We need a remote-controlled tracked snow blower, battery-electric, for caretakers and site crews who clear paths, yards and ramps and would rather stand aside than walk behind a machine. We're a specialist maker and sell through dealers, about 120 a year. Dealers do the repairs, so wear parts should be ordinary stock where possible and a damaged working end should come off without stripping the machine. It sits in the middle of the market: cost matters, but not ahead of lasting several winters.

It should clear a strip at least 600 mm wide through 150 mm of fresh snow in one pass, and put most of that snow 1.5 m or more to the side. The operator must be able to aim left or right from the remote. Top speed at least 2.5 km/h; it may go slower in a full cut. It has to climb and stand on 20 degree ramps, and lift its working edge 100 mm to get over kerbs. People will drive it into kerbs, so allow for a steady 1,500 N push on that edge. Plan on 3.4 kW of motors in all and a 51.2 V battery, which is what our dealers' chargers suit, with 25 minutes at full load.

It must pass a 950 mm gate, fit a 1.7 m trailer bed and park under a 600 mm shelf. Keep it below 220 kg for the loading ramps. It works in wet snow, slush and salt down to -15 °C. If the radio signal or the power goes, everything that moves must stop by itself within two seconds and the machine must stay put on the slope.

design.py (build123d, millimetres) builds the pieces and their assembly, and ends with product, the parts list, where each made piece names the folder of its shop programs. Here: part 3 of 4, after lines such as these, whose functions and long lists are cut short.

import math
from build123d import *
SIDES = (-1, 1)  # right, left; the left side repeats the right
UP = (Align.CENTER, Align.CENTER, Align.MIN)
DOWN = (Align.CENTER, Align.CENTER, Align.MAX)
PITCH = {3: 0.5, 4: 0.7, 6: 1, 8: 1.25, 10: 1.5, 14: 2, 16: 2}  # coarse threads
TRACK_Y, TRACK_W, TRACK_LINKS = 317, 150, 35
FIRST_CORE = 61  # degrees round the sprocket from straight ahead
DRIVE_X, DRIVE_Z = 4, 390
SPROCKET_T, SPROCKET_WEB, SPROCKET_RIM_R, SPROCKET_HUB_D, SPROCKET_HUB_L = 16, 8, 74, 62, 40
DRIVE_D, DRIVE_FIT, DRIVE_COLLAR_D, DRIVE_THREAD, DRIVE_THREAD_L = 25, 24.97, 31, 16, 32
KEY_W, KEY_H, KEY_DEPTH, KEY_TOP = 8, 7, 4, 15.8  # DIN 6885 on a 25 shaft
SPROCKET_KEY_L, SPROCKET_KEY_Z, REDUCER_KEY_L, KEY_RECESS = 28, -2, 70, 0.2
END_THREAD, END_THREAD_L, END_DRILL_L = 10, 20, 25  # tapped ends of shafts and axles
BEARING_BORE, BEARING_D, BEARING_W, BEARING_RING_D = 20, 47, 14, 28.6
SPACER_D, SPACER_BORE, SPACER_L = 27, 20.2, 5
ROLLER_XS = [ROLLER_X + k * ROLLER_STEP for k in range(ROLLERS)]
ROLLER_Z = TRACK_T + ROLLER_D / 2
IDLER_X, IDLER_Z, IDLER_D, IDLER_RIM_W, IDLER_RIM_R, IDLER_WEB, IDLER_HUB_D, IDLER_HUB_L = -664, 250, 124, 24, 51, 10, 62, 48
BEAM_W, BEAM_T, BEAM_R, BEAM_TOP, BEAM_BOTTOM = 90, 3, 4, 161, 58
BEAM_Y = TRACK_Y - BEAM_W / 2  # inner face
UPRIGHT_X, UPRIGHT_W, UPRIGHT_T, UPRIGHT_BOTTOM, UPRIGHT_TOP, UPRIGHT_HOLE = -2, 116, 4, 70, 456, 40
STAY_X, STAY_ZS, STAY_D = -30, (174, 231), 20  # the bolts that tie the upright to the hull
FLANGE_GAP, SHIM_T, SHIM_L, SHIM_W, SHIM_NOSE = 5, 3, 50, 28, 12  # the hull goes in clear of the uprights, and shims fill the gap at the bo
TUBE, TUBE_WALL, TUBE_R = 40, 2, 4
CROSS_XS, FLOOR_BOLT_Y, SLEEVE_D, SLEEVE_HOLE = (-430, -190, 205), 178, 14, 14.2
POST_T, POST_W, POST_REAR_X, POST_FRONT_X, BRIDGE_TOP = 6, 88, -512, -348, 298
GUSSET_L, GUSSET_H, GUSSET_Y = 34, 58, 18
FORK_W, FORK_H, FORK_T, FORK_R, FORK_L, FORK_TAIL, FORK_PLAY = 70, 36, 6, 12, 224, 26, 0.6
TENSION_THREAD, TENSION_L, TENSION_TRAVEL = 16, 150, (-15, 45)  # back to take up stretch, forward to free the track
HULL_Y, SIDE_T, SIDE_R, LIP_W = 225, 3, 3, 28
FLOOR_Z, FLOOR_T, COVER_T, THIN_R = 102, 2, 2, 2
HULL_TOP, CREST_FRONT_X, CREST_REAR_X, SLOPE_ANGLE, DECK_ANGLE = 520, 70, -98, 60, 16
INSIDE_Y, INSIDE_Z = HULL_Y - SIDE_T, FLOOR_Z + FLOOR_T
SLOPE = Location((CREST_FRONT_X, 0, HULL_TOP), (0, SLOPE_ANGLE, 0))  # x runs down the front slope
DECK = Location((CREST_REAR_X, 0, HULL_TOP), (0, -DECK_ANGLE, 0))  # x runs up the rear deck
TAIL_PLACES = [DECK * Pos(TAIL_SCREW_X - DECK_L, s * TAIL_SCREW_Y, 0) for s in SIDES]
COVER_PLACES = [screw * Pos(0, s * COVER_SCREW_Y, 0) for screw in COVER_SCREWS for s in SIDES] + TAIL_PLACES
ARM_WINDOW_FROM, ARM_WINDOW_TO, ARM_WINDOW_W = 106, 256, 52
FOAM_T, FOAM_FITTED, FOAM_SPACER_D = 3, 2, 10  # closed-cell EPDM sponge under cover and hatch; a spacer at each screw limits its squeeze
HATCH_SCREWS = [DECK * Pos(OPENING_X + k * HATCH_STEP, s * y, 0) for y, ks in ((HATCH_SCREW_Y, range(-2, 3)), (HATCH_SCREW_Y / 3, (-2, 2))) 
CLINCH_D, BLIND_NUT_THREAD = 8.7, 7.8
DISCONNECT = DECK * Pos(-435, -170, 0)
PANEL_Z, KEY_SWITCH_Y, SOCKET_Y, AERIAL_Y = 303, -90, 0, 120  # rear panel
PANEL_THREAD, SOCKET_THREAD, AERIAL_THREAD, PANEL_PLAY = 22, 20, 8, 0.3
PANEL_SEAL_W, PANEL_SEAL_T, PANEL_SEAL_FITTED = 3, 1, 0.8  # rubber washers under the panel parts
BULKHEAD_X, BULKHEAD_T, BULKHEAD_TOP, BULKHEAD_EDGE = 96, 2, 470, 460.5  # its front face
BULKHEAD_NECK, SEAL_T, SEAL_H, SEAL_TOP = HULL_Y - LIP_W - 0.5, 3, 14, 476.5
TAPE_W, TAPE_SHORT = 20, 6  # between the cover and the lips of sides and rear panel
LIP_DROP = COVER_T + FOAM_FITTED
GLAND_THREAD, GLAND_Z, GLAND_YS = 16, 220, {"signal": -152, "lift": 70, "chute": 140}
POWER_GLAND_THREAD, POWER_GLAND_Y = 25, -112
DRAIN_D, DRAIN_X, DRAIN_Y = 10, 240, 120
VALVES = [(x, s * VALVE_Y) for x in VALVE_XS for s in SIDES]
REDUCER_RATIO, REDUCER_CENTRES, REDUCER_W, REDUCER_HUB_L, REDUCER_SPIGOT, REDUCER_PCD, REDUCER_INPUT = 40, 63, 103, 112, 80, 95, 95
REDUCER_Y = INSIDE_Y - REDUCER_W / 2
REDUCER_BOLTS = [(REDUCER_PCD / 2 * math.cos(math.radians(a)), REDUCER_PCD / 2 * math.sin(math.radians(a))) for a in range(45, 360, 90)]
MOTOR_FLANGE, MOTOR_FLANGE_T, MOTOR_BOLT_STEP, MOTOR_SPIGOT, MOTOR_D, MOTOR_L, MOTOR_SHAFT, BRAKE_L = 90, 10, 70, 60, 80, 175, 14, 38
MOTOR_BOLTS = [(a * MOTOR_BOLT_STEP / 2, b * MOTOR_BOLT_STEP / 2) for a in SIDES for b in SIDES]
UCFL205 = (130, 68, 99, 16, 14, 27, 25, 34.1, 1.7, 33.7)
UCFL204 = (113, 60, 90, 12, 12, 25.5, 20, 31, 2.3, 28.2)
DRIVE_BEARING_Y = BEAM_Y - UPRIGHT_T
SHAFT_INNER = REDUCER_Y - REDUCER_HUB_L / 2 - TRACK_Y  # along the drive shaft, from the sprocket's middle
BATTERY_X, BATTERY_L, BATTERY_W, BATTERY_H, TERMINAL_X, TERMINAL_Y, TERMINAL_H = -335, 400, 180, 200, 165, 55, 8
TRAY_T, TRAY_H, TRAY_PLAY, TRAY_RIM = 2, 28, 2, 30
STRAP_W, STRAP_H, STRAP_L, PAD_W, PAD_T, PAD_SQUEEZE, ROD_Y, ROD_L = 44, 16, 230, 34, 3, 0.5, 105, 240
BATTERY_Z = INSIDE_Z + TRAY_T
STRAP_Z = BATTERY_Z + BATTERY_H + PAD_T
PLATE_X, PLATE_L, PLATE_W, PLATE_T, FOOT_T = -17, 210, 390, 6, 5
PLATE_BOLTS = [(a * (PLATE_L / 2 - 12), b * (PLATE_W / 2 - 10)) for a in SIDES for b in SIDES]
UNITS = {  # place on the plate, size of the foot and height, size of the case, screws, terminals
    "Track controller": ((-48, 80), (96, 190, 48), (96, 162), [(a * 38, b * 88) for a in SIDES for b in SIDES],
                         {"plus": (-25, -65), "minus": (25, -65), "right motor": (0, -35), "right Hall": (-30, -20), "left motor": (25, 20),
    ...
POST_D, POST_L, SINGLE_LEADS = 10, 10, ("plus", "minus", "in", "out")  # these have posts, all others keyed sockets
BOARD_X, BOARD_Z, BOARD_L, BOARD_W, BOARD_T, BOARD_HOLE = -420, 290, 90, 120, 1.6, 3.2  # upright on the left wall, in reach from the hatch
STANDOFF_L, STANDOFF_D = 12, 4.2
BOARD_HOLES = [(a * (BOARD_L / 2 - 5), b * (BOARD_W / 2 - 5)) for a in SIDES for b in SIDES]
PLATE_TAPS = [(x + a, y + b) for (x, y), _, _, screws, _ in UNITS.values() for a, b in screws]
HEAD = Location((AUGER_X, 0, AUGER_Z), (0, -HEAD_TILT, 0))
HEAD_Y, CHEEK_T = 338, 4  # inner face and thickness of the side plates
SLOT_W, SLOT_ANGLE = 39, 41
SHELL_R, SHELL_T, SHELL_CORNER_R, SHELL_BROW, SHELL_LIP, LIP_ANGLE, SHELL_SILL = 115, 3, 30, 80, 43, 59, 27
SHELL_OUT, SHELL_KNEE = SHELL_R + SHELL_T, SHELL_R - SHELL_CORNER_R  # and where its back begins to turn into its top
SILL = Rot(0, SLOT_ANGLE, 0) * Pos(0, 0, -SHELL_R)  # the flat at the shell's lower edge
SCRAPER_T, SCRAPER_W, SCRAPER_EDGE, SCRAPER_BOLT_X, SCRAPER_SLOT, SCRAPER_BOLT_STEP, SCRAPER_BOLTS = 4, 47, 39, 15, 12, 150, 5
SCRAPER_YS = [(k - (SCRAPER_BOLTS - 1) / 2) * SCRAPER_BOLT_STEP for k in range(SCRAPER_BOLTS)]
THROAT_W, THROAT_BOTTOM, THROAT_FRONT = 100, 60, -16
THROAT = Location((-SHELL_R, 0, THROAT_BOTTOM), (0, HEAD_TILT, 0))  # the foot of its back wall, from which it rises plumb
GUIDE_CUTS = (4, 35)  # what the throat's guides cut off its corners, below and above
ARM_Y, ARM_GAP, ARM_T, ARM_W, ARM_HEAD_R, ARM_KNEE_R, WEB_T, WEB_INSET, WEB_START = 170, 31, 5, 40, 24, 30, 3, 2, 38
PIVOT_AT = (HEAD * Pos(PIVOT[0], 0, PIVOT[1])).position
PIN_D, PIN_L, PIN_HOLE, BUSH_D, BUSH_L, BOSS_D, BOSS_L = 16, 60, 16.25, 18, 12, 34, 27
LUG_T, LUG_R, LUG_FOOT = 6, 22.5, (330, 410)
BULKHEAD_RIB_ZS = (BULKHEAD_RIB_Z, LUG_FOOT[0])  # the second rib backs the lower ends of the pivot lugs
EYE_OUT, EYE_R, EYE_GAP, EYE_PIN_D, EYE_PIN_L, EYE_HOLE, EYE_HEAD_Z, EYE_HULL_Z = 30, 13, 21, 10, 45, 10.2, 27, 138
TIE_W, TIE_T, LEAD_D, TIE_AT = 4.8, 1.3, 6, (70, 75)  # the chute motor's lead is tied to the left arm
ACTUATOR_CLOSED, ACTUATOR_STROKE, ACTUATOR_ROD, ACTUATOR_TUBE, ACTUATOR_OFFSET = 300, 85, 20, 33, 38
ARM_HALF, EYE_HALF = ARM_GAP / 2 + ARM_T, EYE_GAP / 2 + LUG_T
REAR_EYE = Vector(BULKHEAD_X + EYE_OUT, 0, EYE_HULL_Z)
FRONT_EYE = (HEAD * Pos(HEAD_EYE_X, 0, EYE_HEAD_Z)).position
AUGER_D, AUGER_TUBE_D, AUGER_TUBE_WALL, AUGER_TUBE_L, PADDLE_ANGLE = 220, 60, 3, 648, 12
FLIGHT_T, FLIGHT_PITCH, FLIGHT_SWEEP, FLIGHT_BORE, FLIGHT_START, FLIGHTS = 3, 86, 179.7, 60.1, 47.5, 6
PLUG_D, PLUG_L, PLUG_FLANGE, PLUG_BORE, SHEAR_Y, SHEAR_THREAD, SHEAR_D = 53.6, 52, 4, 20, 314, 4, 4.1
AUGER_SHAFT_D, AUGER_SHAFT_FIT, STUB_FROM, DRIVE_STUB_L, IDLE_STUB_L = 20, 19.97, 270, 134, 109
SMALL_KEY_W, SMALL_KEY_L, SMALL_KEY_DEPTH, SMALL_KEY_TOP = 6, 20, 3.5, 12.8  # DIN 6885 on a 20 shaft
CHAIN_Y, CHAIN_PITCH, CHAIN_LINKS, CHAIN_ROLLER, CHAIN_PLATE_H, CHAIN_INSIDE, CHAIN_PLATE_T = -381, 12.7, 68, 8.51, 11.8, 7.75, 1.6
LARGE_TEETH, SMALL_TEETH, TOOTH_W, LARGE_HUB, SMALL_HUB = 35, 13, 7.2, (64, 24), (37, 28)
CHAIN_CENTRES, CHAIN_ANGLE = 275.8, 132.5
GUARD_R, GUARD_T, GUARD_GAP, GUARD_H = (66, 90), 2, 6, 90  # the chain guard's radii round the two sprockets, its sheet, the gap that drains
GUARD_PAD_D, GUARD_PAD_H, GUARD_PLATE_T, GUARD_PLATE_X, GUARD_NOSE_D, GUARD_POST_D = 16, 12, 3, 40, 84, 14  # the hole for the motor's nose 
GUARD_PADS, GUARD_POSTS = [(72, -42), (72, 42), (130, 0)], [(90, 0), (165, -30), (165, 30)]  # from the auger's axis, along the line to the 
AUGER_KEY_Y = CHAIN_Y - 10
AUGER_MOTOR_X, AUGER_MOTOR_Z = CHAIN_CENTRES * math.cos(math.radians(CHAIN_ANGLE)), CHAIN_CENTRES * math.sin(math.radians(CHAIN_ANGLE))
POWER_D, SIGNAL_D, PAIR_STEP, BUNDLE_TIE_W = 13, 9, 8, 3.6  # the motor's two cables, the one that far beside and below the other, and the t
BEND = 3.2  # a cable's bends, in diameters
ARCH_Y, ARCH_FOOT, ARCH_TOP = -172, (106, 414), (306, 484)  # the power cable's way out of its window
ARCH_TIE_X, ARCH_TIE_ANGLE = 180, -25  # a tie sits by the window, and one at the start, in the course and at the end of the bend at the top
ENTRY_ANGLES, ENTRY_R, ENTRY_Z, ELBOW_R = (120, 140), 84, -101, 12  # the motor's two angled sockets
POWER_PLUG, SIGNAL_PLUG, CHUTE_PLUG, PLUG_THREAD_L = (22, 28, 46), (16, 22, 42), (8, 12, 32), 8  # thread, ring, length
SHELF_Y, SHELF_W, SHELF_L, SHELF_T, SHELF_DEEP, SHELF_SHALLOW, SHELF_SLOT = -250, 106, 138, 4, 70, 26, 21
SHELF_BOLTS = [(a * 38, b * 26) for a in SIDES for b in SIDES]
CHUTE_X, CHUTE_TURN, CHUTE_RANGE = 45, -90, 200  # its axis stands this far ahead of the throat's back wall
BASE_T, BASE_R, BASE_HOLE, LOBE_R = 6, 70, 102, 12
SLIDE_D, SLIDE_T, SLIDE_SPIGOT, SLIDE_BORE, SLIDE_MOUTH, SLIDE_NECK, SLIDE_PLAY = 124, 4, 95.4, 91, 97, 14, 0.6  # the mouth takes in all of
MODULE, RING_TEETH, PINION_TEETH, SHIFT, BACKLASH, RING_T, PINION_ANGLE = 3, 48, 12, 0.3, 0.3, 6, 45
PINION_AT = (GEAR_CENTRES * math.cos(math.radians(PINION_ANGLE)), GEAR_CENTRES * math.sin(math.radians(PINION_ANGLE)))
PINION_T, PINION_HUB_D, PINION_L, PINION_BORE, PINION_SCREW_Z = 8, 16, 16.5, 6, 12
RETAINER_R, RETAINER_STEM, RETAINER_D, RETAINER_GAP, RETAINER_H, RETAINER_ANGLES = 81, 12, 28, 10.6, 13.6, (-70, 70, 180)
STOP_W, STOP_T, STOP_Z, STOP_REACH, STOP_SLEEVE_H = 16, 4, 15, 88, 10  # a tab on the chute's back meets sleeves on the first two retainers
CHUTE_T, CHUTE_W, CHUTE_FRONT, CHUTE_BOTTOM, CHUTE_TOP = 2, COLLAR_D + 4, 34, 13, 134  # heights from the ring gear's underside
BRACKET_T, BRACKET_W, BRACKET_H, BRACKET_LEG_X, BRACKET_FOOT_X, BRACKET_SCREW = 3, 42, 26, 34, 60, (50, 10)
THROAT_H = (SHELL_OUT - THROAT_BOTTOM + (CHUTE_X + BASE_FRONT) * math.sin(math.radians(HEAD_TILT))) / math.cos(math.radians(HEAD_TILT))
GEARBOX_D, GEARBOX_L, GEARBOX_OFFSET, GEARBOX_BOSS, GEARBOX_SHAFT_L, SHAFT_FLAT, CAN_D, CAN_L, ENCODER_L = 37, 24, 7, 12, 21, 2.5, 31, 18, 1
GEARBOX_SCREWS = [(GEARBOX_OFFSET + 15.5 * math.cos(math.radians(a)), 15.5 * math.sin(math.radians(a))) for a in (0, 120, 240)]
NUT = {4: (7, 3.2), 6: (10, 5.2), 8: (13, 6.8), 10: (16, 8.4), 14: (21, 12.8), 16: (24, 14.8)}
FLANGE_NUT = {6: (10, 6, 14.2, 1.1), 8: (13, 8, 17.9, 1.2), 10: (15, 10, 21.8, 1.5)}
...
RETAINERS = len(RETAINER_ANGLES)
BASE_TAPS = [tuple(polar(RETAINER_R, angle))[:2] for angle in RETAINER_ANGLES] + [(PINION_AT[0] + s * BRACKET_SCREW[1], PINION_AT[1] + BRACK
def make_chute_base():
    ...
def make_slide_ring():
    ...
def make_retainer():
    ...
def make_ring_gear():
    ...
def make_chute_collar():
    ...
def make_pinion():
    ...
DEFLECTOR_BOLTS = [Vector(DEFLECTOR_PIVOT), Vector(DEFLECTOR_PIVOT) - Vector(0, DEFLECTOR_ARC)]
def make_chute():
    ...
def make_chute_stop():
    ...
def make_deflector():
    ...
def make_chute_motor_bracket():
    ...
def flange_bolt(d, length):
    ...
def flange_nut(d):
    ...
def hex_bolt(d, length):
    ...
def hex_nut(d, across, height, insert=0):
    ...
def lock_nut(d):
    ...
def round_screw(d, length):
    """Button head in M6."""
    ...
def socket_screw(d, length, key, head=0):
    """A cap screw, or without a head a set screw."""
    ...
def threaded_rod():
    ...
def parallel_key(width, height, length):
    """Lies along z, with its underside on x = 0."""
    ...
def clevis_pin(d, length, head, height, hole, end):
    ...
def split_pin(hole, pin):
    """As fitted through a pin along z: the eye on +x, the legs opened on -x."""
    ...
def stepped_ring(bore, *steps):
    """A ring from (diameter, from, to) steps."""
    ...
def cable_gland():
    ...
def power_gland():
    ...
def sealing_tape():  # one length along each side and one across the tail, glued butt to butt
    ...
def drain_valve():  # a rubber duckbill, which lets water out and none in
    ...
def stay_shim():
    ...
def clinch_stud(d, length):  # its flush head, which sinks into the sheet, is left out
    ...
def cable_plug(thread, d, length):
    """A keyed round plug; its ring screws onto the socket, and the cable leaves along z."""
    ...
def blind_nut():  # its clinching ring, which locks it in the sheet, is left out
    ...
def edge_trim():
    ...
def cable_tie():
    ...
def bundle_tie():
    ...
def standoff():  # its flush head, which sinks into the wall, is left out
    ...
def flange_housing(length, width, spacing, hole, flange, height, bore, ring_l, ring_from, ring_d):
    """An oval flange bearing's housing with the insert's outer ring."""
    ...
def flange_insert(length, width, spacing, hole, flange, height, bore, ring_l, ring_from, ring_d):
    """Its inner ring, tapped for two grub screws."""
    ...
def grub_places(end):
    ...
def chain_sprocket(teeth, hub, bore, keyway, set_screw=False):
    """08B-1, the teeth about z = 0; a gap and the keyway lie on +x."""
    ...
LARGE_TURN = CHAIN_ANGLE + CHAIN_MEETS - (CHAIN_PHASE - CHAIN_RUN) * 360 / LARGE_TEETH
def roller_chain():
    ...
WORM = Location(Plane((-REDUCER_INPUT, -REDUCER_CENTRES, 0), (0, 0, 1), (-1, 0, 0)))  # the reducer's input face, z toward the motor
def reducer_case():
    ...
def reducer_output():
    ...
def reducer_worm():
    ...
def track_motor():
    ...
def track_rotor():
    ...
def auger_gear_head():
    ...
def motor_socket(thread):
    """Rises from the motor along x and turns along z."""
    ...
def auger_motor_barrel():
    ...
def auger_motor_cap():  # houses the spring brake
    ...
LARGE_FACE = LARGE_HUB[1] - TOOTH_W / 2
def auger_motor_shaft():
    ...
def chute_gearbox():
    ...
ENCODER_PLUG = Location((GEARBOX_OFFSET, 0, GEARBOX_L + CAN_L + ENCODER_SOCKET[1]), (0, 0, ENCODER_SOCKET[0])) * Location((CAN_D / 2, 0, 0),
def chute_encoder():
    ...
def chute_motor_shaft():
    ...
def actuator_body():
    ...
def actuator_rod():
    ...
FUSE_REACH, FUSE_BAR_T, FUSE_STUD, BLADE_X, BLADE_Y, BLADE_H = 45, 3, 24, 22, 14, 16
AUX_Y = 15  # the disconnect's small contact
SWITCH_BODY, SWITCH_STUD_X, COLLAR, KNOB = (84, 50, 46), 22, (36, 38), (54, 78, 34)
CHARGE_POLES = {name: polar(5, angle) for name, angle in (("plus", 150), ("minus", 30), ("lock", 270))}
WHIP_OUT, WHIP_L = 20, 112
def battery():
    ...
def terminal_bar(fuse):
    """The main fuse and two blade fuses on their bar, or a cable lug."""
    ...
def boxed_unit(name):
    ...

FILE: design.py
def panel_unit(size, thread, neck, studs=()):
    """A case behind a panel of the cover's thickness, with a threaded neck that stands out of it."""
    with BuildPart() as unit:
        with Locations((0, 0, -COVER_T)):
            Box(*size, align=DOWN)
            Cylinder(thread / 2, neck + COVER_T, align=UP)
        for x, y, d in studs:
            with Locations((x, y, -COVER_T - size[2])):
                Cylinder(d / 2, POST_L, align=DOWN)
    return unit.part


def panel_seal(thread):
    return ring(thread, thread + 2 * PANEL_SEAL_W, PANEL_SEAL_T)


def disconnect_body():
    with BuildPart() as body:
        add(panel_unit(SWITCH_BODY, PANEL_THREAD, 16, [(s * SWITCH_STUD_X, y, d) for s in SIDES for y, d in ((0, 8), (-AUX_Y, 4))]))
        Cylinder(8 / 2, KNOB[1] - 20, align=UP)
    return body.part


def disconnect_collar():
    r, top = COLLAR[0] / 2, COLLAR[1]
    with BuildPart() as collar:
        revolve(half_section((PANEL_THREAD / 2, 0), (r, 0), (r, top - 8, 4), (10, top + 4), (4.2, top + 4), (4.2, 17), (PANEL_THREAD / 2, 17)), Axis.Z)
    return collar.part


def disconnect_knob():
    r, top = KNOB[0] / 2, KNOB[1]
    with BuildPart() as knob:
        revolve(half_section((4, top - KNOB[2]), (8, top - KNOB[2]), (8, top - 13, 4), (r, top - 10, 1), (r, top - 4, 3), (r / 2, top, 20), (0, top), (0, top - 20), (4, top - 20)), Axis.Z)
    return knob.part


def key_switch_lock():
    with BuildPart() as lock:
        revolve(half_section((PANEL_THREAD / 2, 0), (15, 0), (15, 9, 2), (0, 9), (0, 7), (PANEL_THREAD / 2, 7)), Axis.Z)
        with BuildSketch(Plane.YZ):
            with Locations((0, 8)):
                RectangleRounded(18, 16, 5, align=(Align.CENTER, Align.MIN))
        extrude(amount=1.2, both=True)
    return lock.part


def charge_socket():
    with BuildPart() as socket:
        revolve(half_section((0, -8.5 - FLOOR_T), (10, -8.5 - FLOOR_T), (10, -2.5 - FLOOR_T), (12, -2.5 - FLOOR_T), (12, -FLOOR_T), (SOCKET_THREAD / 2, -FLOOR_T), (SOCKET_THREAD / 2, 11), (0, 11)), Axis.Z)
        with Locations(*CHARGE_POLES.values()):
            Cylinder(1.5, 15.5, align=DOWN)
            Cylinder(1.5, 11, align=UP, mode=Mode.SUBTRACT)  # the contacts lie at the bottom of these
    return socket.part


def socket_cap():
    with BuildPart() as cap:
        revolve(half_section((SOCKET_THREAD / 2, 4), (12, 4), (12, 13, 1), (0, 13), (0, 11), (SOCKET_THREAD / 2, 11)), Axis.Z)
    return cap.part


def aerial():
    with BuildPart() as stub:
        revolve(half_section((AERIAL_THREAD / 2, 0), (9, 0), (7, 24, 4), (0, 24), (0, 10), (AERIAL_THREAD / 2, 10)), Axis.Z)
        with Locations(Location((0, 0, WHIP_OUT - 2), (90, 0, 0))):
            Cone(4.5, 3, WHIP_L, align=UP)
    return stub.part


# ---------------------------------------------------------------- places

def across(x, y, z, way, turn=0):
    """A place whose z points along y times way, and whose x is turned up from straight ahead."""
    return Location(Plane((x, y, z), (math.cos(math.radians(turn)), 0, math.sin(math.radians(turn))), (0, way, 0)))


def ahead(x, y, z, way=1):
    return Location(Plane((x, y, z), (0, 1, 0), (way, 0, 0)))


def lift(z):
    return Pos(0, 0, z)


FLIP = Rot(180, 0, 0)
ROLLER_AT = [across(x, s * TRACK_Y, ROLLER_Z, s) for s in SIDES for x in ROLLER_XS]
IDLER_AT = [across(IDLER_X, s * TRACK_Y, IDLER_Z, s) for s in SIDES]
WHEEL_ENDS = [wheel * end * lift(length / 2) for wheels, length in ((ROLLER_AT, ROLLER_AXLE_L), (IDLER_AT, IDLER_AXLE_L)) for wheel in wheels for end in (Location(), FLIP)]  # outer, inner
AXLE_BOLTS = [end * lift(BEAM_T if k < 2 * len(ROLLER_AT) else FORK_T) for k, end in enumerate(WHEEL_ENDS)]
SCREW_POST = [ahead(POST_FRONT_X + POST_T, s * TRACK_Y, IDLER_Z) for s in SIDES]
SCREW_STAND = WASHER_16[2] + NUT[16][1] + 2
SHAFT_AT = [across(DRIVE_X, s * TRACK_Y, DRIVE_Z, s, FIRST_CORE) for s in SIDES]
KEY_SEAT = Pos(DRIVE_D / 2 - KEY_DEPTH, 0, 0)
REDUCER_AT = [across(DRIVE_X, s * REDUCER_Y, DRIVE_Z, -1) for s in SIDES]
DRIVE_GRUBS, AUGER_GRUBS = (grub_places(unit[8] + unit[7]) for unit in (UCFL205, UCFL204))
DRIVE_BEARING_AT = [across(DRIVE_X, s * DRIVE_BEARING_Y, DRIVE_Z, -s, 90) for s in SIDES]
DRIVE_INSERT_AT = [across(DRIVE_X, s * DRIVE_BEARING_Y, DRIVE_Z, -s, FIRST_CORE) for s in SIDES]
AUGER_BEARING_AT = [HEAD * across(0, s * (HEAD_Y + CHEEK_T), 0, s, 90 - SLOT_ANGLE) for s in SIDES]
TERMINALS = [Pos(BATTERY_X - TERMINAL_X, s * TERMINAL_Y, BATTERY_Z + BATTERY_H + TERMINAL_H) for s in SIDES]  # plus, minus
PLATE = Pos(PLATE_X, 0, INSIDE_Z + PLATE_T)
BOARD = across(BOARD_X, HULL_Y - STANDOFF_L, BOARD_Z, -1)
HATCH = DECK * lift(FOAM_FITTED)
STAYS = [(s, z) for s in SIDES for z in STAY_ZS]
KEY_SWITCH, SOCKET, AERIAL = (REAR_PANEL * Pos(y, 0, 0) for y in (KEY_SWITCH_Y, SOCKET_Y, AERIAL_Y))
PIVOTS = [across(PIVOT_AT.X, s * ARM_Y, PIVOT_AT.Z, -s, 180 - SLOPE_ANGLE) for s in SIDES]
PIN_END, EYE_PIN_END = 6, 4.5
EYES = [across(eye.X, 0, eye.Z, -1, 90) for eye in (REAR_EYE, FRONT_EYE)]
ACTUATOR_WAY = (FRONT_EYE - REAR_EYE).normalized()
ACTUATOR_TILT = Rot(0, -math.degrees(math.asin(ACTUATOR_WAY.Z)), 0)
AUGER = HEAD * across(0, 0, 0, 1, -PADDLE_ANGLE)
SMALL_SPROCKET = HEAD * across(0, CHAIN_Y, 0, -1, -PADDLE_ANGLE)
AUGER_MOTOR = HEAD * across(AUGER_MOTOR_X, CHAIN_Y, AUGER_MOTOR_Z, -1)
LARGE_SPROCKET = AUGER_MOTOR * Rot(0, 0, LARGE_TURN)
GUARD = HEAD * across(0, -HEAD_Y - CHEEK_T, 0, -1, CHAIN_ANGLE)  # on the right side plate, z outward
GUARD_SCREWS = [GUARD * Pos(x, y, z) for places, z in ((GUARD_PADS, GUARD_PAD_H + GUARD_PLATE_T), (GUARD_POSTS, GUARD_H)) for x, y in places]

SHEAR_AT = [AUGER * Location((0, 0, s * SHEAR_Y), (90, 0, 0)) for s in SIDES]
SCRAPER_AT = [HEAD * SILL * Pos(SCRAPER_BOLT_X, y, 0) for y in SCRAPER_YS]
BASE = HEAD * THROAT * Pos(CHUTE_X, 0, THROAT_H + BASE_T)
CHUTE = BASE * Location((0, 0, SLIDE_T), (0, 0, CHUTE_TURN))
RETAINER_AT = [BASE * Pos(x, y, 0) for x, y in BASE_TAPS[:RETAINERS]]
BRACKET = BASE * Location(PINION_AT, 90)
CHUTE_MOTOR = BRACKET * lift(BRACKET_H)
PINION = BASE * Location((*PINION_AT, SLIDE_T - 1), (0, 0, 180 + PINION_ANGLE))
DEFLECTOR_AT = [CHUTE * across(bolt.X, s * (CHUTE_W / 2 - CHUTE_T), bolt.Y, -s) for bolt in DEFLECTOR_BOLTS for s in SIDES]
GUIDE_AT = [HEAD * THROAT * Location(Plane((GUIDE_CUTS[0] / 2, s * (THROAT_W / 2 - SHELL_T - GUIDE_CUTS[0] / 2), 0), (s, 1, 0), Vector(1, -s, 0).normalized() * THROAT_H - Vector(0, 0, GUIDE_LEAN))) for s in SIDES]
TIE_PLACES = [HEAD * Location(Plane((at.X, ARM_Y, at.Y), (0, 1, 0), (way.X, 0, way.Y))) for start, way, along in zip(ARM_LINE, (ARM_UPPER, ARM_LOWER), TIE_AT) for at in [start + way * along]]
POWER_SOCKET_AT, SIGNAL_SOCKET_AT = (AUGER_MOTOR * Rot(0, 0, angle) * Pos(ENTRY_R, 0, ENTRY_Z) * FLIP for angle in ENTRY_ANGLES)
ARCH = [Vector(ARCH_FOOT), Vector(ARCH_TOP), Vector(POWER_SOCKET_AT.position.X, POWER_SOCKET_AT.position.Z)]
ARCH_R = BEND * POWER_D
ARCH_RISE, ARCH_FALL = (math.degrees(math.atan2((b - a).Y, (b - a).X)) for a, b in zip(ARCH, ARCH[1:]))
ARCH_CENTRE = beside(ARCH, -ARCH_R)[1]
ARCH_TIES = [(ARCH[0] + polar((ARCH_TIE_X - ARCH_FOOT[0]) / math.cos(math.radians(ARCH_RISE)), ARCH_RISE), ARCH_RISE),
             *[(ARCH_CENTRE + polar(ARCH_R, way + 90), way) for way in (ARCH_RISE, ARCH_TIE_ANGLE, ARCH_FALL)]]
BUNDLE_TIE_AT = [across(at.X, ARCH_Y, at.Y, -1, way) * Location(Plane((0, 0, 0), (0, -1, 1), (1, 0, 0))) for at, way in ARCH_TIES]
PLATE_SCREWS = [PLATE * Pos(x, y, FOOT_T) for x, y in PLATE_TAPS]


if __name__ == "__main__":
    track, right_half, left_half, cross_tube, stay_sleeve = make_track(), make_right_beam_half(), make_left_beam_half(), make_cross_tube(), make_stay_sleeve()
    guide_post, screw_post, bridge_plate, gusset, fork_leg, fork_web = make_guide_post(), make_screw_post(), make_bridge_plate(), make_gusset(), make_fork_leg(), make_fork_web()
    roller, roller_axle, idler, idler_axle, spacer_ring = make_road_roller(), make_roller_axle(), make_idler(), make_idler_axle(), make_spacer_ring()
    drive_shaft, drive_sprocket, pivot_lug, pivot_boss, hull_lug, head_lug = make_drive_shaft(), make_drive_sprocket(), make_pivot_lug(), make_pivot_boss(), make_hull_lug(), make_head_lug()
    side_plate, arm_plate, arm_web, auger_hub, paddle = make_side_plate(), make_arm_plate(), make_arm_web(), make_auger_hub(), make_paddle()
    left_flight, right_flight, retainer = make_left_flight(), make_right_flight(), make_retainer()
    inner_ring, outer_ring = ring(BEARING_BORE, BEARING_RING_D, BEARING_W), ring(BEARING_RING_D + 0.1, BEARING_D, BEARING_W)
    nut_8, nut_16, lock_nut_6 = flange_nut(8), hex_nut(16, *NUT[16]), lock_nut(6)
    bolt_8, bolt_10, screw_3, screw_4, screw_6 = flange_bolt(8, 16), flange_bolt(10, 20), round_screw(3, 6), round_screw(4, 10), round_screw(6, 12)
    plate_bolt, floor_bolt, motor_screw, scraper_stud, seal_spacer = flange_bolt(6, 12), flange_bolt(8, 55), socket_screw(6, 20, 5, 10), clinch_stud(6, 16), ring(SPACER_6, FOAM_SPACER_D, FOAM_FITTED)
    washer_16, pin_washer, pillar, gland, gland_nut = ring(*WASHER_16), ring(*PIN_WASHER), standoff(), cable_gland(), hex_nut(GLAND_THREAD, 19, 2.8)
    grub_screw, deflector_bolt, cover_nut = socket_screw(6, 6, 3), flange_bolt(6, 10), blind_nut()
    bush, clinch_nut = stepped_ring(PIN_D + 0.08, (BUSH_D + 0.04, 1 - BUSH_L, 0), (24, 0, 1)), stepped_ring(6, (CLINCH_D, -0.9, 0), (11, 0, 4))

    assembly = Compound(children=[
        *[Pos(0, s * TRACK_Y, 0) * right_half for s in SIDES],  # Right beam half
        *[Pos(0, s * TRACK_Y, 0) * left_half for s in SIDES],  # Left beam half
        *[Pos(POST_FRONT_X + POST_T + GUSSET_L - 2 * BEAM_T, s * TRACK_Y, BEAM_TOP - BEAM_T) * make_beam_rib() for s in SIDES],  # Beam rib
        *[Pos(x, 0, FLOOR_Z - TUBE / 2) * cross_tube for x in CROSS_XS],  # Cross tube
        *[Pos(x, y, FLOOR_Z - TUBE) * make_crush_sleeve() for x, y in FLOOR_BOLTS],  # Crush sleeve
        Pos(0, -BEAM_Y, 0) * make_right_upright(),  # Right upright-1
        Pos(0, BEAM_Y, 0) * make_left_upright(),  # Left upright-1
        *[across(STAY_X, s * (HULL_Y + SHIM_T), z, s) * stay_sleeve for s, z in STAYS],  # Stay sleeve
        *[Pos(POST_REAR_X, s * TRACK_Y, BEAM_TOP) * guide_post for s in SIDES],  # Guide post
        *[Pos(POST_FRONT_X, s * TRACK_Y, BEAM_TOP) * screw_post for s in SIDES],  # Screw post
        *[Pos(POST_REAR_X, s * TRACK_Y, BRIDGE_TOP - POST_T) * bridge_plate for s in SIDES],  # Bridge plate
        *[Pos(x + POST_T, s * TRACK_Y + t * GUSSET_Y, BEAM_TOP) * gusset for s in SIDES for x in (POST_REAR_X, POST_FRONT_X) for t in SIDES],  # Gusset
        *[place * roller for place in ROLLER_AT],  # Road roller
        *[place * roller_axle for place in ROLLER_AT],  # Roller axle
        *[place * idler for place in IDLER_AT],  # Idler
        *[place * idler_axle for place in IDLER_AT],  # Idler axle
        *[end * lift(-SPACER_L - BEARING_W) * inner_ring for end in WHEEL_ENDS],  # Wheel bearing inner ring
        *[end * lift(-SPACER_L - BEARING_W) * outer_ring for end in WHEEL_ENDS],  # Wheel bearing outer ring
        *[end * lift(-SPACER_L) * spacer_ring for end in WHEEL_ENDS],  # Spacer ring
        *[place * bolt_10 for place in AXLE_BOLTS],  # Axle bolt
        *[Pos(IDLER_X, s * TRACK_Y + t * (FORK_W - FORK_T) / 2, IDLER_Z) * fork_leg for s in SIDES for t in SIDES],  # Fork leg
        *[Pos(IDLER_X + FORK_L - FORK_T, s * TRACK_Y, IDLER_Z) * fork_web for s in SIDES],  # Fork web
        *[ahead(IDLER_X + FORK_L, s * TRACK_Y, IDLER_Z) * hex_nut(16, NUT[16][0], WELD_NUT_H) for s in SIDES],  # Weld nut
        *[post * lift(SCREW_STAND) * hex_bolt(TENSION_THREAD, TENSION_L) for post in SCREW_POST],  # Tension screw
        *[post * side * washer_16 for post in SCREW_POST for side in (Location(), lift(-POST_T) * FLIP)],  # Tension washer
        *[post * side * lift(WASHER_16[2]) * nut_16 for post in SCREW_POST for side in (Location(), lift(-POST_T) * FLIP)],  # Tension nut
        *[post * lift(-POST_T - WASHER_16[2] - NUT[16][1]) * FLIP * hex_nut(16, NUT[16][0], THIN_NUT_H) for post in SCREW_POST],  # Jam nut
        *[Pos(0, s * TRACK_Y, 0) * track for s in SIDES],  # Track
        *[place * drive_shaft for place in SHAFT_AT],  # Drive shaft
        *[place * drive_sprocket for place in SHAFT_AT],  # Drive sprocket
        *[place * KEY_SEAT * lift(SPROCKET_KEY_Z) * parallel_key(KEY_W, KEY_H, SPROCKET_KEY_L) for place in SHAFT_AT],  # Sprocket key
        *[place * KEY_SEAT * lift(SHAFT_INNER + KEY_RECESS + REDUCER_KEY_L / 2) * parallel_key(KEY_W, KEY_H, REDUCER_KEY_L) for place in SHAFT_AT],  # Reducer key
        *[place * lift(SPROCKET_HUB_L / 2) * ring(*HUB_WASHER) for place in SHAFT_AT],  # Hub washer
        *[place * lift(SPROCKET_HUB_L / 2 + HUB_WASHER[2]) * lock_nut(DRIVE_THREAD) for place in SHAFT_AT],  # Hub nut
        *[place * lift(SHAFT_INNER) * FLIP * ring(*END_WASHER) for place in SHAFT_AT],  # Shaft end washer
        *[place * lift(SHAFT_INNER - END_WASHER[2]) * FLIP * flange_bolt(END_THREAD, 16) for place in SHAFT_AT],  # Shaft end bolt
        *[place * flange_housing(*UCFL205) for place in DRIVE_BEARING_AT],  # Drive bearing housing
        *[place * flange_insert(*UCFL205) for place in DRIVE_INSERT_AT],  # Drive bearing insert
        *[place * grub * lift(DRIVE_FIT / 2 + 6) * grub_screw for place in DRIVE_INSERT_AT for grub in DRIVE_GRUBS],  # Drive grub screw
        *[place * Pos(s * UCFL205[2] / 2, 0, -UPRIGHT_T) * FLIP * ring(*WASHER_14) for place in DRIVE_BEARING_AT for s in SIDES],  # Drive bearing washer
        *[place * Pos(s * UCFL205[2] / 2, 0, -UPRIGHT_T - WASHER_14[2]) * FLIP * hex_bolt(14, 40) for place in DRIVE_BEARING_AT for s in SIDES],  # Drive bearing bolt
        *[place * Pos(s * UCFL205[2] / 2, 0, UCFL205[4]) * lock_nut(14) for place in DRIVE_BEARING_AT for s in SIDES],  # Drive bearing nut
        *[place * reducer_case() for place in REDUCER_AT],  # Reducer case
        *[place * WORM * reducer_worm() for place in REDUCER_AT],  # Reducer worm
        *[place * Rot(0, 0, FIRST_CORE) * reducer_output() for place in REDUCER_AT],  # Reducer output
        *[across(DRIVE_X + x, s * HULL_Y, DRIVE_Z + z, s) * bolt_8 for s in SIDES for x, z in REDUCER_BOLTS],  # Reducer bolt
        *[place * WORM * track_motor() for place in REDUCER_AT],  # Track motor
        *[place * WORM * track_rotor() for place in REDUCER_AT],  # Track motor rotor
        *[place * WORM * Pos(x, y, MOTOR_FLANGE_T) * motor_screw for place in REDUCER_AT for x, y in MOTOR_BOLTS],  # Motor screw
        make_hull_pan(),  # Hull pan-1
        make_right_hull_side(),  # Right hull side-1
        make_left_hull_side(),  # Left hull side-1
        Pos(BULKHEAD_X, 0, 0) * make_bulkhead(),  # Bulkhead-1
        *[Pos(BULKHEAD_X - BULKHEAD_T, 0, z) * make_bulkhead_rib() for z in BULKHEAD_RIB_ZS],  # Bulkhead rib
        Pos(BULKHEAD_X - BULKHEAD_T, 0, SEAL_TOP) * make_cover_seal(),  # Cover seal-1
        sealing_tape(),  # Sealing tape-1
        *[place * lift(-LIP_DROP) * seal_spacer for place in COVER_PLACES],  # Cover spacer
        *[Pos(x, y, INSIDE_Z) * drain_valve() for x, y in VALVES],  # Drain valve
        *[Pos(x, y, INSIDE_Z) * floor_bolt for x, y in FLOOR_BOLTS],  # Floor bolt
        *[Pos(x, y, FLOOR_Z - TUBE) * FLIP * nut_8 for x, y in FLOOR_BOLTS],  # Floor nut
        *[across(STAY_X, s * BEAM_Y, z, s) * flange_bolt(10, 65) for s, z in STAYS],  # Stay bolt
        *[across(STAY_X, s * HULL_Y, z, s) * stay_shim() for s, z in STAYS],  # Stay shim
        *[across(STAY_X, s * INSIDE_Y, z, -s) * flange_nut(10) for s, z in STAYS],  # Stay nut
        make_cover(),  # Cover-1
        *[place * screw_6 for place in COVER_PLACES],  # Cover screw
        *[place * lift(-LIP_DROP - (FLOOR_T if place in TAIL_PLACES else SIDE_T)) * FLIP * cover_nut for place in COVER_PLACES],  # Cover nut
        *[screw * lift(-COVER_T) * FLIP * cover_nut for screw in HATCH_SCREWS],  # Hatch nut
        *[SLOPE * Pos(ARM_WINDOW_FROM, s * ARM_Y, 0) * edge_trim() for s in SIDES],  # Edge trim
        DECK * make_hatch_gasket(),  # Hatch gasket-1
        HATCH * make_hatch(),  # Hatch-1
        *[screw * seal_spacer for screw in HATCH_SCREWS],  # Hatch spacer
        *[screw * lift(FOAM_FITTED + COVER_T) * screw_6 for screw in HATCH_SCREWS],  # Hatch screw
        DISCONNECT * disconnect_body(),  # Disconnect switch-1
        DISCONNECT * lift(PANEL_SEAL_FITTED) * disconnect_collar(),  # Disconnect collar-1
        DISCONNECT * disconnect_knob(),  # Disconnect knob-1
        KEY_SWITCH * panel_unit((30, 40, 43), PANEL_THREAD, 6.5),  # Key switch-1
        KEY_SWITCH * lift(PANEL_SEAL_FITTED) * key_switch_lock(),  # Key switch lock-1
        SOCKET * charge_socket(),  # Charge socket-1
        SOCKET * lift(PANEL_SEAL_FITTED) * hex_nut(SOCKET_THREAD, 23, 2.5),  # Charge socket nut-1
        SOCKET * socket_cap(),  # Charge socket cap-1
        AERIAL * panel_unit((46, 28, 22), AERIAL_THREAD, 9),  # Receiver-1
        AERIAL * lift(PANEL_SEAL_FITTED) * aerial(),  # Aerial-1
        *[place * panel_seal(PANEL_THREAD) for place in (DISCONNECT, KEY_SWITCH)],  # Switch seal
        SOCKET * panel_seal(SOCKET_THREAD),  # Socket seal-1
        AERIAL * panel_seal(AERIAL_THREAD),  # Aerial seal-1
        *[ahead(BULKHEAD_X, y, GLAND_Z) * gland for y in GLAND_YS.values()],  # Cable gland
        *[ahead(BULKHEAD_X - BULKHEAD_T, y, GLAND_Z, -1) * gland_nut for y in GLAND_YS.values()],  # Gland nut
        ahead(BULKHEAD_X, POWER_GLAND_Y, GLAND_Z) * power_gland(),  # Power gland-1
        ahead(BULKHEAD_X - BULKHEAD_T, POWER_GLAND_Y, GLAND_Z, -1) * hex_nut(POWER_GLAND_THREAD, 30, 3.5),  # Power gland nut-1
        Pos(BATTERY_X, 0, INSIDE_Z) * make_battery_tray(),  # Battery tray-1
        Pos(BATTERY_X, 0, BATTERY_Z) * battery(),  # Battery-1
        Pos(BATTERY_X, 0, STRAP_Z - PAD_T) * make_battery_pad(),  # Battery pad-1
        Pos(BATTERY_X, 0, STRAP_Z - PAD_SQUEEZE) * make_battery_strap(),  # Battery strap-1
        *[Pos(BATTERY_X, s * ROD_Y, FLOOR_Z - 12 + ROD_L) * threaded_rod() for s in SIDES],  # Battery rod
        *[Pos(BATTERY_X, s * ROD_Y, 0) * place * nut_8 for place in (lift(INSIDE_Z), lift(FLOOR_Z) * FLIP) for s in SIDES],  # Rod nut
        *[Pos(BATTERY_X, s * ROD_Y, STRAP_Z - PAD_SQUEEZE + TRAY_T) * lock_nut(8) for s in SIDES],  # Strap nut
        TERMINALS[0] * terminal_bar(fuse=True),  # Main fuse-1
        TERMINALS[1] * terminal_bar(fuse=False),  # Minus terminal-1
        *[place * lift(FUSE_BAR_T) * bolt_8 for place in TERMINALS],  # Terminal bolt
        PLATE * lift(-PLATE_T) * make_electronics_plate(),  # Electronics plate-1
        *[PLATE * Pos(x, y, 0) * plate_bolt for x, y in PLATE_BOLTS],  # Plate bolt
        *[Pos(PLATE_X + x, y, FLOOR_Z) * FLIP * cover_nut for x, y in PLATE_BOLTS],  # Plate nut
        PLATE * Pos(*UNITS["Track controller"][0], 0) * boxed_unit("Track controller"),  # Track controller-1
        PLATE * Pos(*UNITS["Auger controller"][0], 0) * boxed_unit("Auger controller"),  # Auger controller-1
        PLATE * Pos(*UNITS["Converter"][0], 0) * boxed_unit("Converter"),  # Converter-1
        PLATE * Pos(*UNITS["Contactor"][0], 0) * boxed_unit("Contactor"),  # Contactor-1
        PLATE * Pos(*UNITS["Charge diode"][0], 0) * boxed_unit("Charge diode"),  # Charge diode-1
        *[place * screw_4 for place in PLATE_SCREWS],  # Unit screw
        *[BOARD * Pos(x, y, -STANDOFF_L) * pillar for x, y in BOARD_HOLES],  # Standoff
        BOARD * make_control_board(),  # Control board-1
        *[BOARD * Pos(x, y, BOARD_T) * screw_3 for x, y in BOARD_HOLES],  # Board screw
        *[Pos(PIVOT_AT.X, s * ARM_Y, PIVOT_AT.Z) * pivot_lug for s in SIDES],  # Pivot lug
        *[place * pivot_boss for place in PIVOTS],  # Pivot boss
        *[place * end * lift(BOSS_L / 2) * bush for place in PIVOTS for end in (Location(), FLIP)],  # Pivot bush
        *[place * lift(ARM_HALF + PIN_WASHER[2]) * clevis_pin(PIN_D, PIN_L, 25, 4.5, 4, PIN_END) for place in PIVOTS],  # Pivot pin
        *[place * end * lift(ARM_HALF) * pin_washer for place in PIVOTS for end in (Location(), FLIP)],  # Pivot washer
        *[place * lift(ARM_HALF + PIN_WASHER[2] + PIN_END - PIN_L) * split_pin(4, PIN_D) for place in PIVOTS],  # Pivot split pin
        *[Pos(REAR_EYE) * Pos(0, s * (EYE_GAP + LUG_T) / 2, 0) * hull_lug for s in SIDES],  # Hull lug
        *[HEAD * Pos(0, s * (EYE_GAP + LUG_T) / 2, 0) * head_lug for s in SIDES],  # Head lug
        Pos(REAR_EYE) * ACTUATOR_TILT * actuator_body(),  # Lift actuator-1
        Pos(FRONT_EYE) * ACTUATOR_TILT * actuator_rod(),  # Lift actuator rod-1
        *[eye * lift(EYE_HALF + EYE_WASHER[2]) * clevis_pin(EYE_PIN_D, EYE_PIN_L, 18, 4, 3.2, EYE_PIN_END) for eye in EYES],  # Actuator pin
        *[eye * end * lift(EYE_HALF) * ring(*EYE_WASHER) for eye in EYES for end in (Location(), FLIP)],  # Actuator washer
        *[eye * lift(EYE_HALF + EYE_WASHER[2] + EYE_PIN_END - EYE_PIN_L) * split_pin(3.2, EYE_PIN_D) for eye in EYES],  # Actuator split pin
        HEAD * make_housing_shell(),  # Housing shell-1
        *[HEAD * Pos(0, s * (HEAD_Y + CHEEK_T / 2), 0) * side_plate for s in SIDES],  # Side plate
        HEAD * THROAT * make_throat(),  # Throat-1
        *[place * make_throat_guide() for place in GUIDE_AT],  # Throat guide
        BASE * lift(-BASE_T) * make_chute_base(),  # Chute base-1
        *[HEAD * Pos(0, s * ARM_Y + t * (ARM_GAP + ARM_T) / 2, 0) * arm_plate for s in SIDES for t in SIDES],  # Arm plate
        *[HEAD * Pos(0, s * ARM_Y, 0) * arm_web for s in SIDES],  # Arm web
        HEAD * Location(ARM_TUBE_AT, (0, ARM_TUBE_TILT, 0)) * make_arm_tube(),  # Arm tube-1
        *[place * cable_tie() for place in TIE_PLACES],  # Cable tie
        *[place * bundle_tie() for place in BUNDLE_TIE_AT],  # Bundle tie
        HEAD * Pos(-SHELL_OUT, SHELF_Y, SHELL_OUT) * make_motor_shelf(),  # Motor shelf-1
        HEAD * SILL * lift(-SHELL_T) * make_scraper(),  # Scraper-1
        *[place * FLIP * scraper_stud for place in SCRAPER_AT],  # Scraper screw
        *[place * lift(-SHELL_T - SCRAPER_T) * FLIP * lock_nut_6 for place in SCRAPER_AT],  # Scraper nut
        AUGER * make_auger_tube(),  # Auger tube-1
        *[AUGER * end * lift(AUGER_TUBE_L / 2) * auger_hub for end in (FLIP, Location())],  # Auger hub
        *[AUGER * Rot(0, 0, turn) * paddle for turn in (0, 180)],  # Paddle
        *[AUGER * Location((0, 0, FLIGHT_START + k * FLIGHT_PITCH / 2), (0, 0, 180 * k)) * left_flight for k in range(FLIGHTS)],  # Left flight
        *[AUGER * Location((0, 0, -FLIGHT_START - k * FLIGHT_PITCH / 2), (0, 0, 180 * k)) * right_flight for k in range(FLIGHTS)],  # Right flight
        AUGER * FLIP * make_drive_stub(),  # Drive stub-1
        AUGER * make_idle_stub(),  # Idle stub-1
        *[place * lift(AUGER_TUBE_D / 2) * hex_bolt(SHEAR_THREAD, 70) for place in SHEAR_AT],  # Shear bolt
        *[place * FLIP * lift(AUGER_TUBE_D / 2) * lock_nut(SHEAR_THREAD) for place in SHEAR_AT],  # Shear nut
        *[place * flange_housing(*UCFL204) for place in AUGER_BEARING_AT],  # Auger bearing housing
        *[place * flange_insert(*UCFL204) for place in AUGER_BEARING_AT],  # Auger bearing insert
        *[place * grub * lift(AUGER_SHAFT_FIT / 2 + 6) * grub_screw for place in AUGER_BEARING_AT for grub in AUGER_GRUBS],  # Auger grub screw
        *[place * Pos(s * UCFL204[2] / 2, 0, -CHEEK_T) * FLIP * hex_bolt(10, 30) for place in AUGER_BEARING_AT for s in SIDES],  # Auger bearing bolt
        *[place * Pos(s * UCFL204[2] / 2, 0, UCFL204[4]) * lock_nut(10) for place in AUGER_BEARING_AT for s in SIDES],  # Auger bearing nut
        AUGER * Pos(AUGER_SHAFT_D / 2 - SMALL_KEY_DEPTH, 0, AUGER_KEY_Y) * parallel_key(SMALL_KEY_W, SMALL_KEY_W, SMALL_KEY_L),  # Auger key-1

        SMALL_SPROCKET * chain_sprocket(SMALL_TEETH, SMALL_HUB, AUGER_SHAFT_D, (SMALL_KEY_W, SMALL_KEY_TOP), set_screw=True),  # Auger sprocket-1
        SMALL_SPROCKET * Location((AUGER_SHAFT_D / 2 - SMALL_KEY_DEPTH + SMALL_KEY_W + 6, 0, SMALL_HUB[1] / 2), (0, 90, 0)) * grub_screw,  # Sprocket set screw-1
        HEAD * across(0, CHAIN_Y, 0, -1, CHAIN_ANGLE) * roller_chain(),  # Chain-1
        AUGER_MOTOR * auger_gear_head(),  # Auger motor gear head-1
        AUGER_MOTOR * auger_motor_barrel(),  # Auger motor-1
        AUGER_MOTOR * auger_motor_cap(),  # Auger motor cap-1
        POWER_SOCKET_AT * motor_socket(POWER_PLUG[0]),  # Power socket-1
        SIGNAL_SOCKET_AT * motor_socket(SIGNAL_PLUG[0]),  # Signal socket-1
        POWER_SOCKET_AT * lift(ELBOW_R) * cable_plug(*POWER_PLUG),  # Power plug-1
        SIGNAL_SOCKET_AT * lift(ELBOW_R) * cable_plug(*SIGNAL_PLUG),  # Signal plug-1
        LARGE_SPROCKET * auger_motor_shaft(),  # Auger motor shaft-1
        LARGE_SPROCKET * chain_sprocket(LARGE_TEETH, LARGE_HUB, DRIVE_D, (KEY_W, KEY_TOP)),  # Motor sprocket-1
        LARGE_SPROCKET * lift(LARGE_FACE) * washer_16,  # Motor washer-1
        LARGE_SPROCKET * lift(LARGE_FACE + WASHER_16[2]) * lock_nut(DRIVE_THREAD),  # Motor nut-1
        *[GUARD * Pos(x, y, 0) * make_guard_pad() for x, y in GUARD_PADS],  # Guard pad
        GUARD * lift(GUARD_PAD_H) * make_guard_plate(),  # Guard plate-1
        *[GUARD * Pos(x, y, GUARD_PAD_H + GUARD_PLATE_T) * make_guard_post() for x, y in GUARD_POSTS],  # Guard post
        GUARD * lift(GUARD_GAP) * make_guard_rim(),  # Guard rim-1
        GUARD * lift(GUARD_H - GUARD_T) * make_guard_face(),  # Guard face-1
        *[place * screw_6 for place in GUARD_SCREWS],  # Guard screw
        *[HEAD * Pos(AUGER_MOTOR_X + x, SHELF_Y + y, SHELL_OUT - SHELF_T) * FLIP * bolt_8 for x, y in SHELF_BOLTS],  # Shelf bolt
        BASE * make_slide_ring(),  # Slide ring-1
        CHUTE * Rot(0, 0, 180 / RING_TEETH) * make_ring_gear(),  # Ring gear-1
        CHUTE * make_chute_collar(),  # Chute collar-1
        CHUTE * make_chute(),  # Chute-1
        CHUTE * lift(STOP_Z) * make_chute_stop(),  # Chute stop-1
        CHUTE * make_deflector(),  # Deflector-1
        *[place * lift(-2 * CHUTE_T) * FLIP * deflector_bolt for place in DEFLECTOR_AT],  # Deflector screw
        *[place * clinch_nut for place in DEFLECTOR_AT],  # Deflector nut
        *[place * retainer for place in RETAINER_AT],  # Retainer
        RETAINER_AT[2] * lift(RETAINER_H) * round_screw(6, 20),  # Retainer screw-1
        *[place * lift(RETAINER_H) * ring(SPACER_6, RETAINER_STEM, STOP_SLEEVE_H) for place in RETAINER_AT[:2]],  # Stop sleeve
        *[place * lift(RETAINER_H + STOP_SLEEVE_H) * round_screw(6, 30) for place in RETAINER_AT[:2]],  # Stop screw
        BRACKET * make_chute_motor_bracket(),  # Chute motor bracket-1
        *[BASE * Pos(x, y, BRACKET_T) * round_screw(6, 8) for x, y in BASE_TAPS[RETAINERS:]],  # Bracket screw
        CHUTE_MOTOR * chute_gearbox(),  # Chute motor-1
        CHUTE_MOTOR * chute_encoder(),  # Chute motor encoder-1
        CHUTE_MOTOR * ENCODER_PLUG * cable_plug(*CHUTE_PLUG),  # Chute plug-1
        CHUTE_MOTOR * Rot(0, 0, 90 + PINION_ANGLE) * chute_motor_shaft(),  # Chute motor shaft-1
        *[CHUTE_MOTOR * Pos(x, y, -BRACKET_T) * FLIP * screw_3 for x, y in GEARBOX_SCREWS],  # Chute motor screw
        PINION * make_pinion(),  # Pinion-1
        PINION * Location((-SHAFT_FLAT - 5, 0, PINION_SCREW_Z), (0, -90, 0)) * socket_screw(4, 5, 2),  # Pinion set screw-1
    ])

    # ------------------------------------------------------------ pieces

    GREEN, BLACK, ZINC, BRIGHT, STEEL = "#6fdc8c paint", "#26252c paint", "zinc steel", "bright steel", "mild steel S235"

    def made(material, finish, *names):
        return {name: {"folder": name.lower().replace(" ", "_"), "material": material, "finish": finish} for name in names}

    def thread(male, d, start, end, pitch=None):
        return {"male": male, "d": d, "pitch": pitch or PITCH[d], "from": list(start), "to": list(end)}

    def along_z(male, d, start, end, pitch=None):
        return thread(male, d, (0, 0, start), (0, 0, end), pitch)

    def bought(name, material, finish, grams, *threads):
        return {"bought": name, "material": material, "finish": finish, "grams": grams, **({"threads": list(threads)} if threads else {})}

    def grub_holes(places, unit):
        return [thread(False, 6, (place * lift(unit[9] / 2)).position, (place * lift(unit[6] / 2)).position) for place in places]

    def din_6921(d, length, grams, finish=ZINC):
        start = -2 * PITCH[d] if length <= 40 else 2 * d + 6 - length
        return bought(f"serrated hex flange bolt M{d} x {length}, class 8.8, zinc plated, DIN 6921", "steel, class 8.8", finish, grams, along_z(True, d, start, -length))

    def din_6923(d, grams):
        return bought(f"serrated flange nut M{d}, class 8, zinc plated, DIN 6923", "steel, class 8", ZINC, grams, along_z(False, d, 0, FLANGE_NUT[d][1]))

    def din_6885(width, height, length, grams):
        return bought(f"feather key {width} x {height} x {length} to DIN 6885 form A", "steel C45", BRIGHT, grams)

    REDUCER = f"worm gear reducer NMRV063, {REDUCER_RATIO}:1, hollow output 25"
    TRACK_MOTOR = "brushless motor 48 V 1000 W, 3200 rpm, 3 N m, Hall sensors, 24 V spring brake"
    GEARED_MOTOR = "brushless planetary gear motor 48 V 1300 W, 450 rpm, 27 N m, gear head rated 60 N m and 180 N m in a jam, Hall sensors, 24 V spring brake of 2 N m, angled sockets, foot mounted, IP65"
    CHUTE_GEAR_MOTOR = "gear motor 37 mm, 24 V 8 W, 15 rpm, 2 N m, encoder, M8 socket"
    WHEEL_BEARING = "deep groove ball bearing 6204-2RS, 20 x 47 x 14, rubber seals on both sides, greased for life"
    ACTUATOR = f"linear actuator 24 V 60 W, 1500 N, holds 4000 N, 6 mm/s, stroke {ACTUATOR_STROKE}, {ACTUATOR_CLOSED} closed, self-locking, with end switches, IP66"
    SWITCH = "emergency disconnect switch 80 V 250 A, push to break, with an auxiliary break contact, 22 mm panel hole"
    KEY = "key switch 60 V 10 A, off and on, for a 22 mm hole"
    CHARGE = "charging socket M20, plastic, 3 recessed female poles, 20 A, IP67, with screw cap"
    RADIO = "radio receiver 2.4 GHz, 5 V, 10 channels, serial output and a pulse output that ends when the signal is lost, with whip aerial"
    DRIVE_BEARING, AUGER_BEARING = "two-bolt flange bearing UCFL205, bore 25, sealed", "two-bolt flange bearing UCFL204, bore 20, sealed"
    FOOT_Y, FOOT_Z = SHELL_OUT - AUGER_MOTOR_Z, CHAIN_Y - SHELF_Y

    pieces = {
        **made(STEEL, BLACK, "Right beam half", "Left beam half", "Beam rib", "Cross tube", "Crush sleeve", "Right upright", "Left upright", "Stay sleeve", "Guide post", "Screw post", "Bridge plate", "Gusset", "Fork leg", "Fork web",
               "Housing shell", "Side plate", "Throat", "Throat guide", "Chute base", "Arm plate", "Arm web", "Arm tube", "Motor shelf", "Head lug", "Pivot lug", "Pivot boss", "Guard pad", "Guard plate", "Guard post",
               "Auger tube", "Auger hub", "Paddle", "Left flight", "Right flight", "Ring gear", "Chute collar", "Chute", "Chute stop", "Deflector", "Chute motor bracket", "Battery strap"),
        **made(STEEL, GREEN, "Hull pan", "Right hull side", "Left hull side", "Bulkhead", "Bulkhead rib", "Hull lug", "Battery tray"),
        **made("aluminium 5052-H32", GREEN, "Cover", "Hatch"),
        **made("aluminium 5052-H32", BLACK, "Guard rim", "Guard face"),
        **made("steel C45", ZINC, "Roller axle", "Idler axle", "Drive shaft", "Drive stub", "Idle stub", "Pinion"),
        **made("free-cutting steel 11SMnPb30", ZINC, "Spacer ring"),
        **made("ductile iron", BLACK, "Drive sprocket", "Idler"),
        **made("wear steel 450 HB", BLACK, "Scraper"),
        **made("aluminium 5052-H32", "aluminium", "Electronics plate"),
        **made("acetal (POM)", "black plastic", "Road roller", "Slide ring"),
        **made("free-cutting steel 11SMnPb30", BLACK, "Retainer"),
        **made("rubber EPDM", "black rubber", "Cover seal", "Battery pad"),
        **made("foam", "black rubber", "Hatch gasket"),
        **made("FR4", "green", "Control board"),
        "Track": bought(f"rubber track {TRACK_W} x 72 x {TRACK_LINKS}, endless, steel cord and cores", "rubber", "#34333a rubber", 12500),
        "Wheel bearing inner ring": bought(WHEEL_BEARING, "bearing steel 100Cr6", BRIGHT, 32),
        "Wheel bearing outer ring": bought(WHEEL_BEARING, "bearing steel 100Cr6", BRIGHT, 74),
        "Axle bolt": din_6921(10, 20, 27.6, "blackened steel"),
        "Weld nut": bought("hexagon weld nut M16, DIN 929", STEEL, BLACK, 28, along_z(False, 16, 0, WELD_NUT_H)),
        "Tension screw": {"bought": f"ISO4017 M{TENSION_THREAD}x{TENSION_L}", "finish": "blackened steel"},
        "Tension washer": {"bought": "ISO7089 M16", "finish": "blackened steel"},
        "Tension nut": {"bought": "ISO4032 M16", "finish": "blackened steel"},
        "Jam nut": {"bought": "ISO4035 M16", "finish": "blackened steel"},
        "Sprocket key": din_6885(KEY_W, KEY_H, SPROCKET_KEY_L, 11.6),
        "Reducer key": din_6885(KEY_W, KEY_H, REDUCER_KEY_L, 30),
        "Auger key": din_6885(SMALL_KEY_W, SMALL_KEY_W, SMALL_KEY_L, 5.3),
        "Hub washer": bought("thick washer M16, 17 x 40 x 6, DIN 7349", "mild steel", "blackened steel", 48.5),
        "Hub nut": {"bought": "ISO10511 M16"},
        "Shaft end washer": bought("large or penny washer M10, 40 x 1.5, zinc steel", "mild steel", ZINC, 13.8),
        "Shaft end bolt": din_6921(10, 16, 25),
        "Drive bearing housing": bought(DRIVE_BEARING, "cast iron", BLACK, 535),
        "Drive bearing insert": bought(DRIVE_BEARING, "bearing steel 100Cr6", BRIGHT, 86, *grub_holes(DRIVE_GRUBS, UCFL205)),
        "Drive grub screw": {"bought": "ISO4026 M6x6"},
        "Drive bearing washer": {"bought": "ISO7089 M14", "finish": "blackened steel"},
        "Drive bearing bolt": {"bought": "ISO4017 M14x40", "finish": "blackened steel"},
        "Drive bearing nut": {"bought": "ISO10511 M14"},
        "Reducer case": bought(REDUCER, "aluminium A380", "#5b7fa6 paint", 3600, *[thread(False, 8, (x, y, s * REDUCER_W / 2), (x, y, s * (REDUCER_W / 2 - 16))) for x, y in REDUCER_BOLTS for s in SIDES],
                               *[thread(False, 6, (WORM * Pos(x, y, 0)).position, (WORM * Pos(x, y, -MOTOR_FLANGE_T)).position) for x, y in MOTOR_BOLTS]),
        "Reducer worm": bought(REDUCER, "case-hardening steel 16MnCr5", BRIGHT, 700),
        "Reducer output": bought(REDUCER, "phosphor bronze", BRIGHT, 1900),
        "Reducer bolt": din_6921(8, 16, 15.5),
        "Track motor": bought(TRACK_MOTOR, "aluminium", BLACK, 3200),
        "Track motor rotor": bought(TRACK_MOTOR, "steel", BRIGHT, 1000),
        "Motor screw": {"bought": "ISO4762 M6x20"},
        "Floor bolt": din_6921(8, 55, 30),
        "Floor nut": din_6923(8, 7.9),
        "Stay bolt": din_6921(10, 65, 54, "blackened steel"),
        "Stay shim": bought(f"slotted shims for M10, {SHIM_L} x {SHIM_W}, in steps of 0.5, stacked to the gap", "stainless steel 304", BRIGHT, 28),  # the stack is drawn as one
        "Stay nut": din_6923(10, 13),
        "Cover screw": {"bought": "ISO7380 M6x12", "finish": ZINC},
        "Sealing tape": bought(f"self-adhesive closed-cell EPDM foam tape {TAPE_W} x {FOAM_T}, cut from the roll", "foam", "black rubber", 30),
        **dict.fromkeys(("Cover spacer", "Hatch spacer"), bought(f"spacer ring {SPACER_6} x {FOAM_SPACER_D} x {FOAM_FITTED}, aluminium", "aluminium", "aluminium", 0.3)),
        "Drain valve": bought(f"duckbill drain valve for a {DRAIN_D} mm hole, EPDM", "rubber EPDM", "black rubber", 0.6),
        **dict.fromkeys(("Cover nut", "Hatch nut", "Plate nut"), bought("blind self-clinching nut M6, closed end", "steel", ZINC, 3.9, along_z(False, 6, -0.9, BLIND_NUT_THREAD - 0.9))),
        "Edge trim": bought(f"self-adhesive EPDM edge trim for {COVER_T} mm sheet, cut from the roll", "rubber EPDM", "black rubber", 0.7),
        "Cable tie": bought(f"cable tie {TIE_W} x 200, black, weatherproof", "pa6", "black plastic", 1.2) | {"flexible": True},
        "Bundle tie": bought(f"cable tie {BUNDLE_TIE_W} x 100, orange", "pa6", "#d95f0e plastic", 0.4) | {"flexible": True},
        "Hatch screw": {"bought": "ISO7380 M6x12", "finish": ZINC},
        "Disconnect switch": bought(SWITCH, "pa6", "black plastic", 560, along_z(True, PANEL_THREAD, 0, 16, 1.5), along_z(True, 8, KNOB[1] - KNOB[2], KNOB[1] - 20)),
        "Disconnect collar": bought(SWITCH, "pa6", "#f2dc1e plastic", 22, along_z(False, PANEL_THREAD, 0, 17, 1.5)),
        "Disconnect knob": bought(SWITCH, "pa6", "#e0281c plastic", 30, along_z(False, 8, KNOB[1] - KNOB[2], KNOB[1] - 20)),
        "Key switch": bought(KEY, "pa6", "grey plastic", 35, along_z(True, PANEL_THREAD, 0, 6.5, 1.5)),
        "Key switch lock": bought(KEY, "zinc alloy", "chrome", 24, along_z(False, PANEL_THREAD, 0, 7, 1.5)),
        "Charge socket": bought(CHARGE, "pa6", "black plastic", 12, along_z(True, SOCKET_THREAD, -FLOOR_T, 11, 1)),
        "Charge socket nut": bought(CHARGE, "pa6", "black plastic", 0.4, along_z(False, SOCKET_THREAD, 0, 2.5, 1)),
        "Charge socket cap": bought(CHARGE, "pa6", "black plastic", 2.2, along_z(False, SOCKET_THREAD, 4, 11, 1)),
        "Receiver": bought(RADIO, "ABS", "black plastic", 25, along_z(True, AERIAL_THREAD, 0, 9, 0.75)),
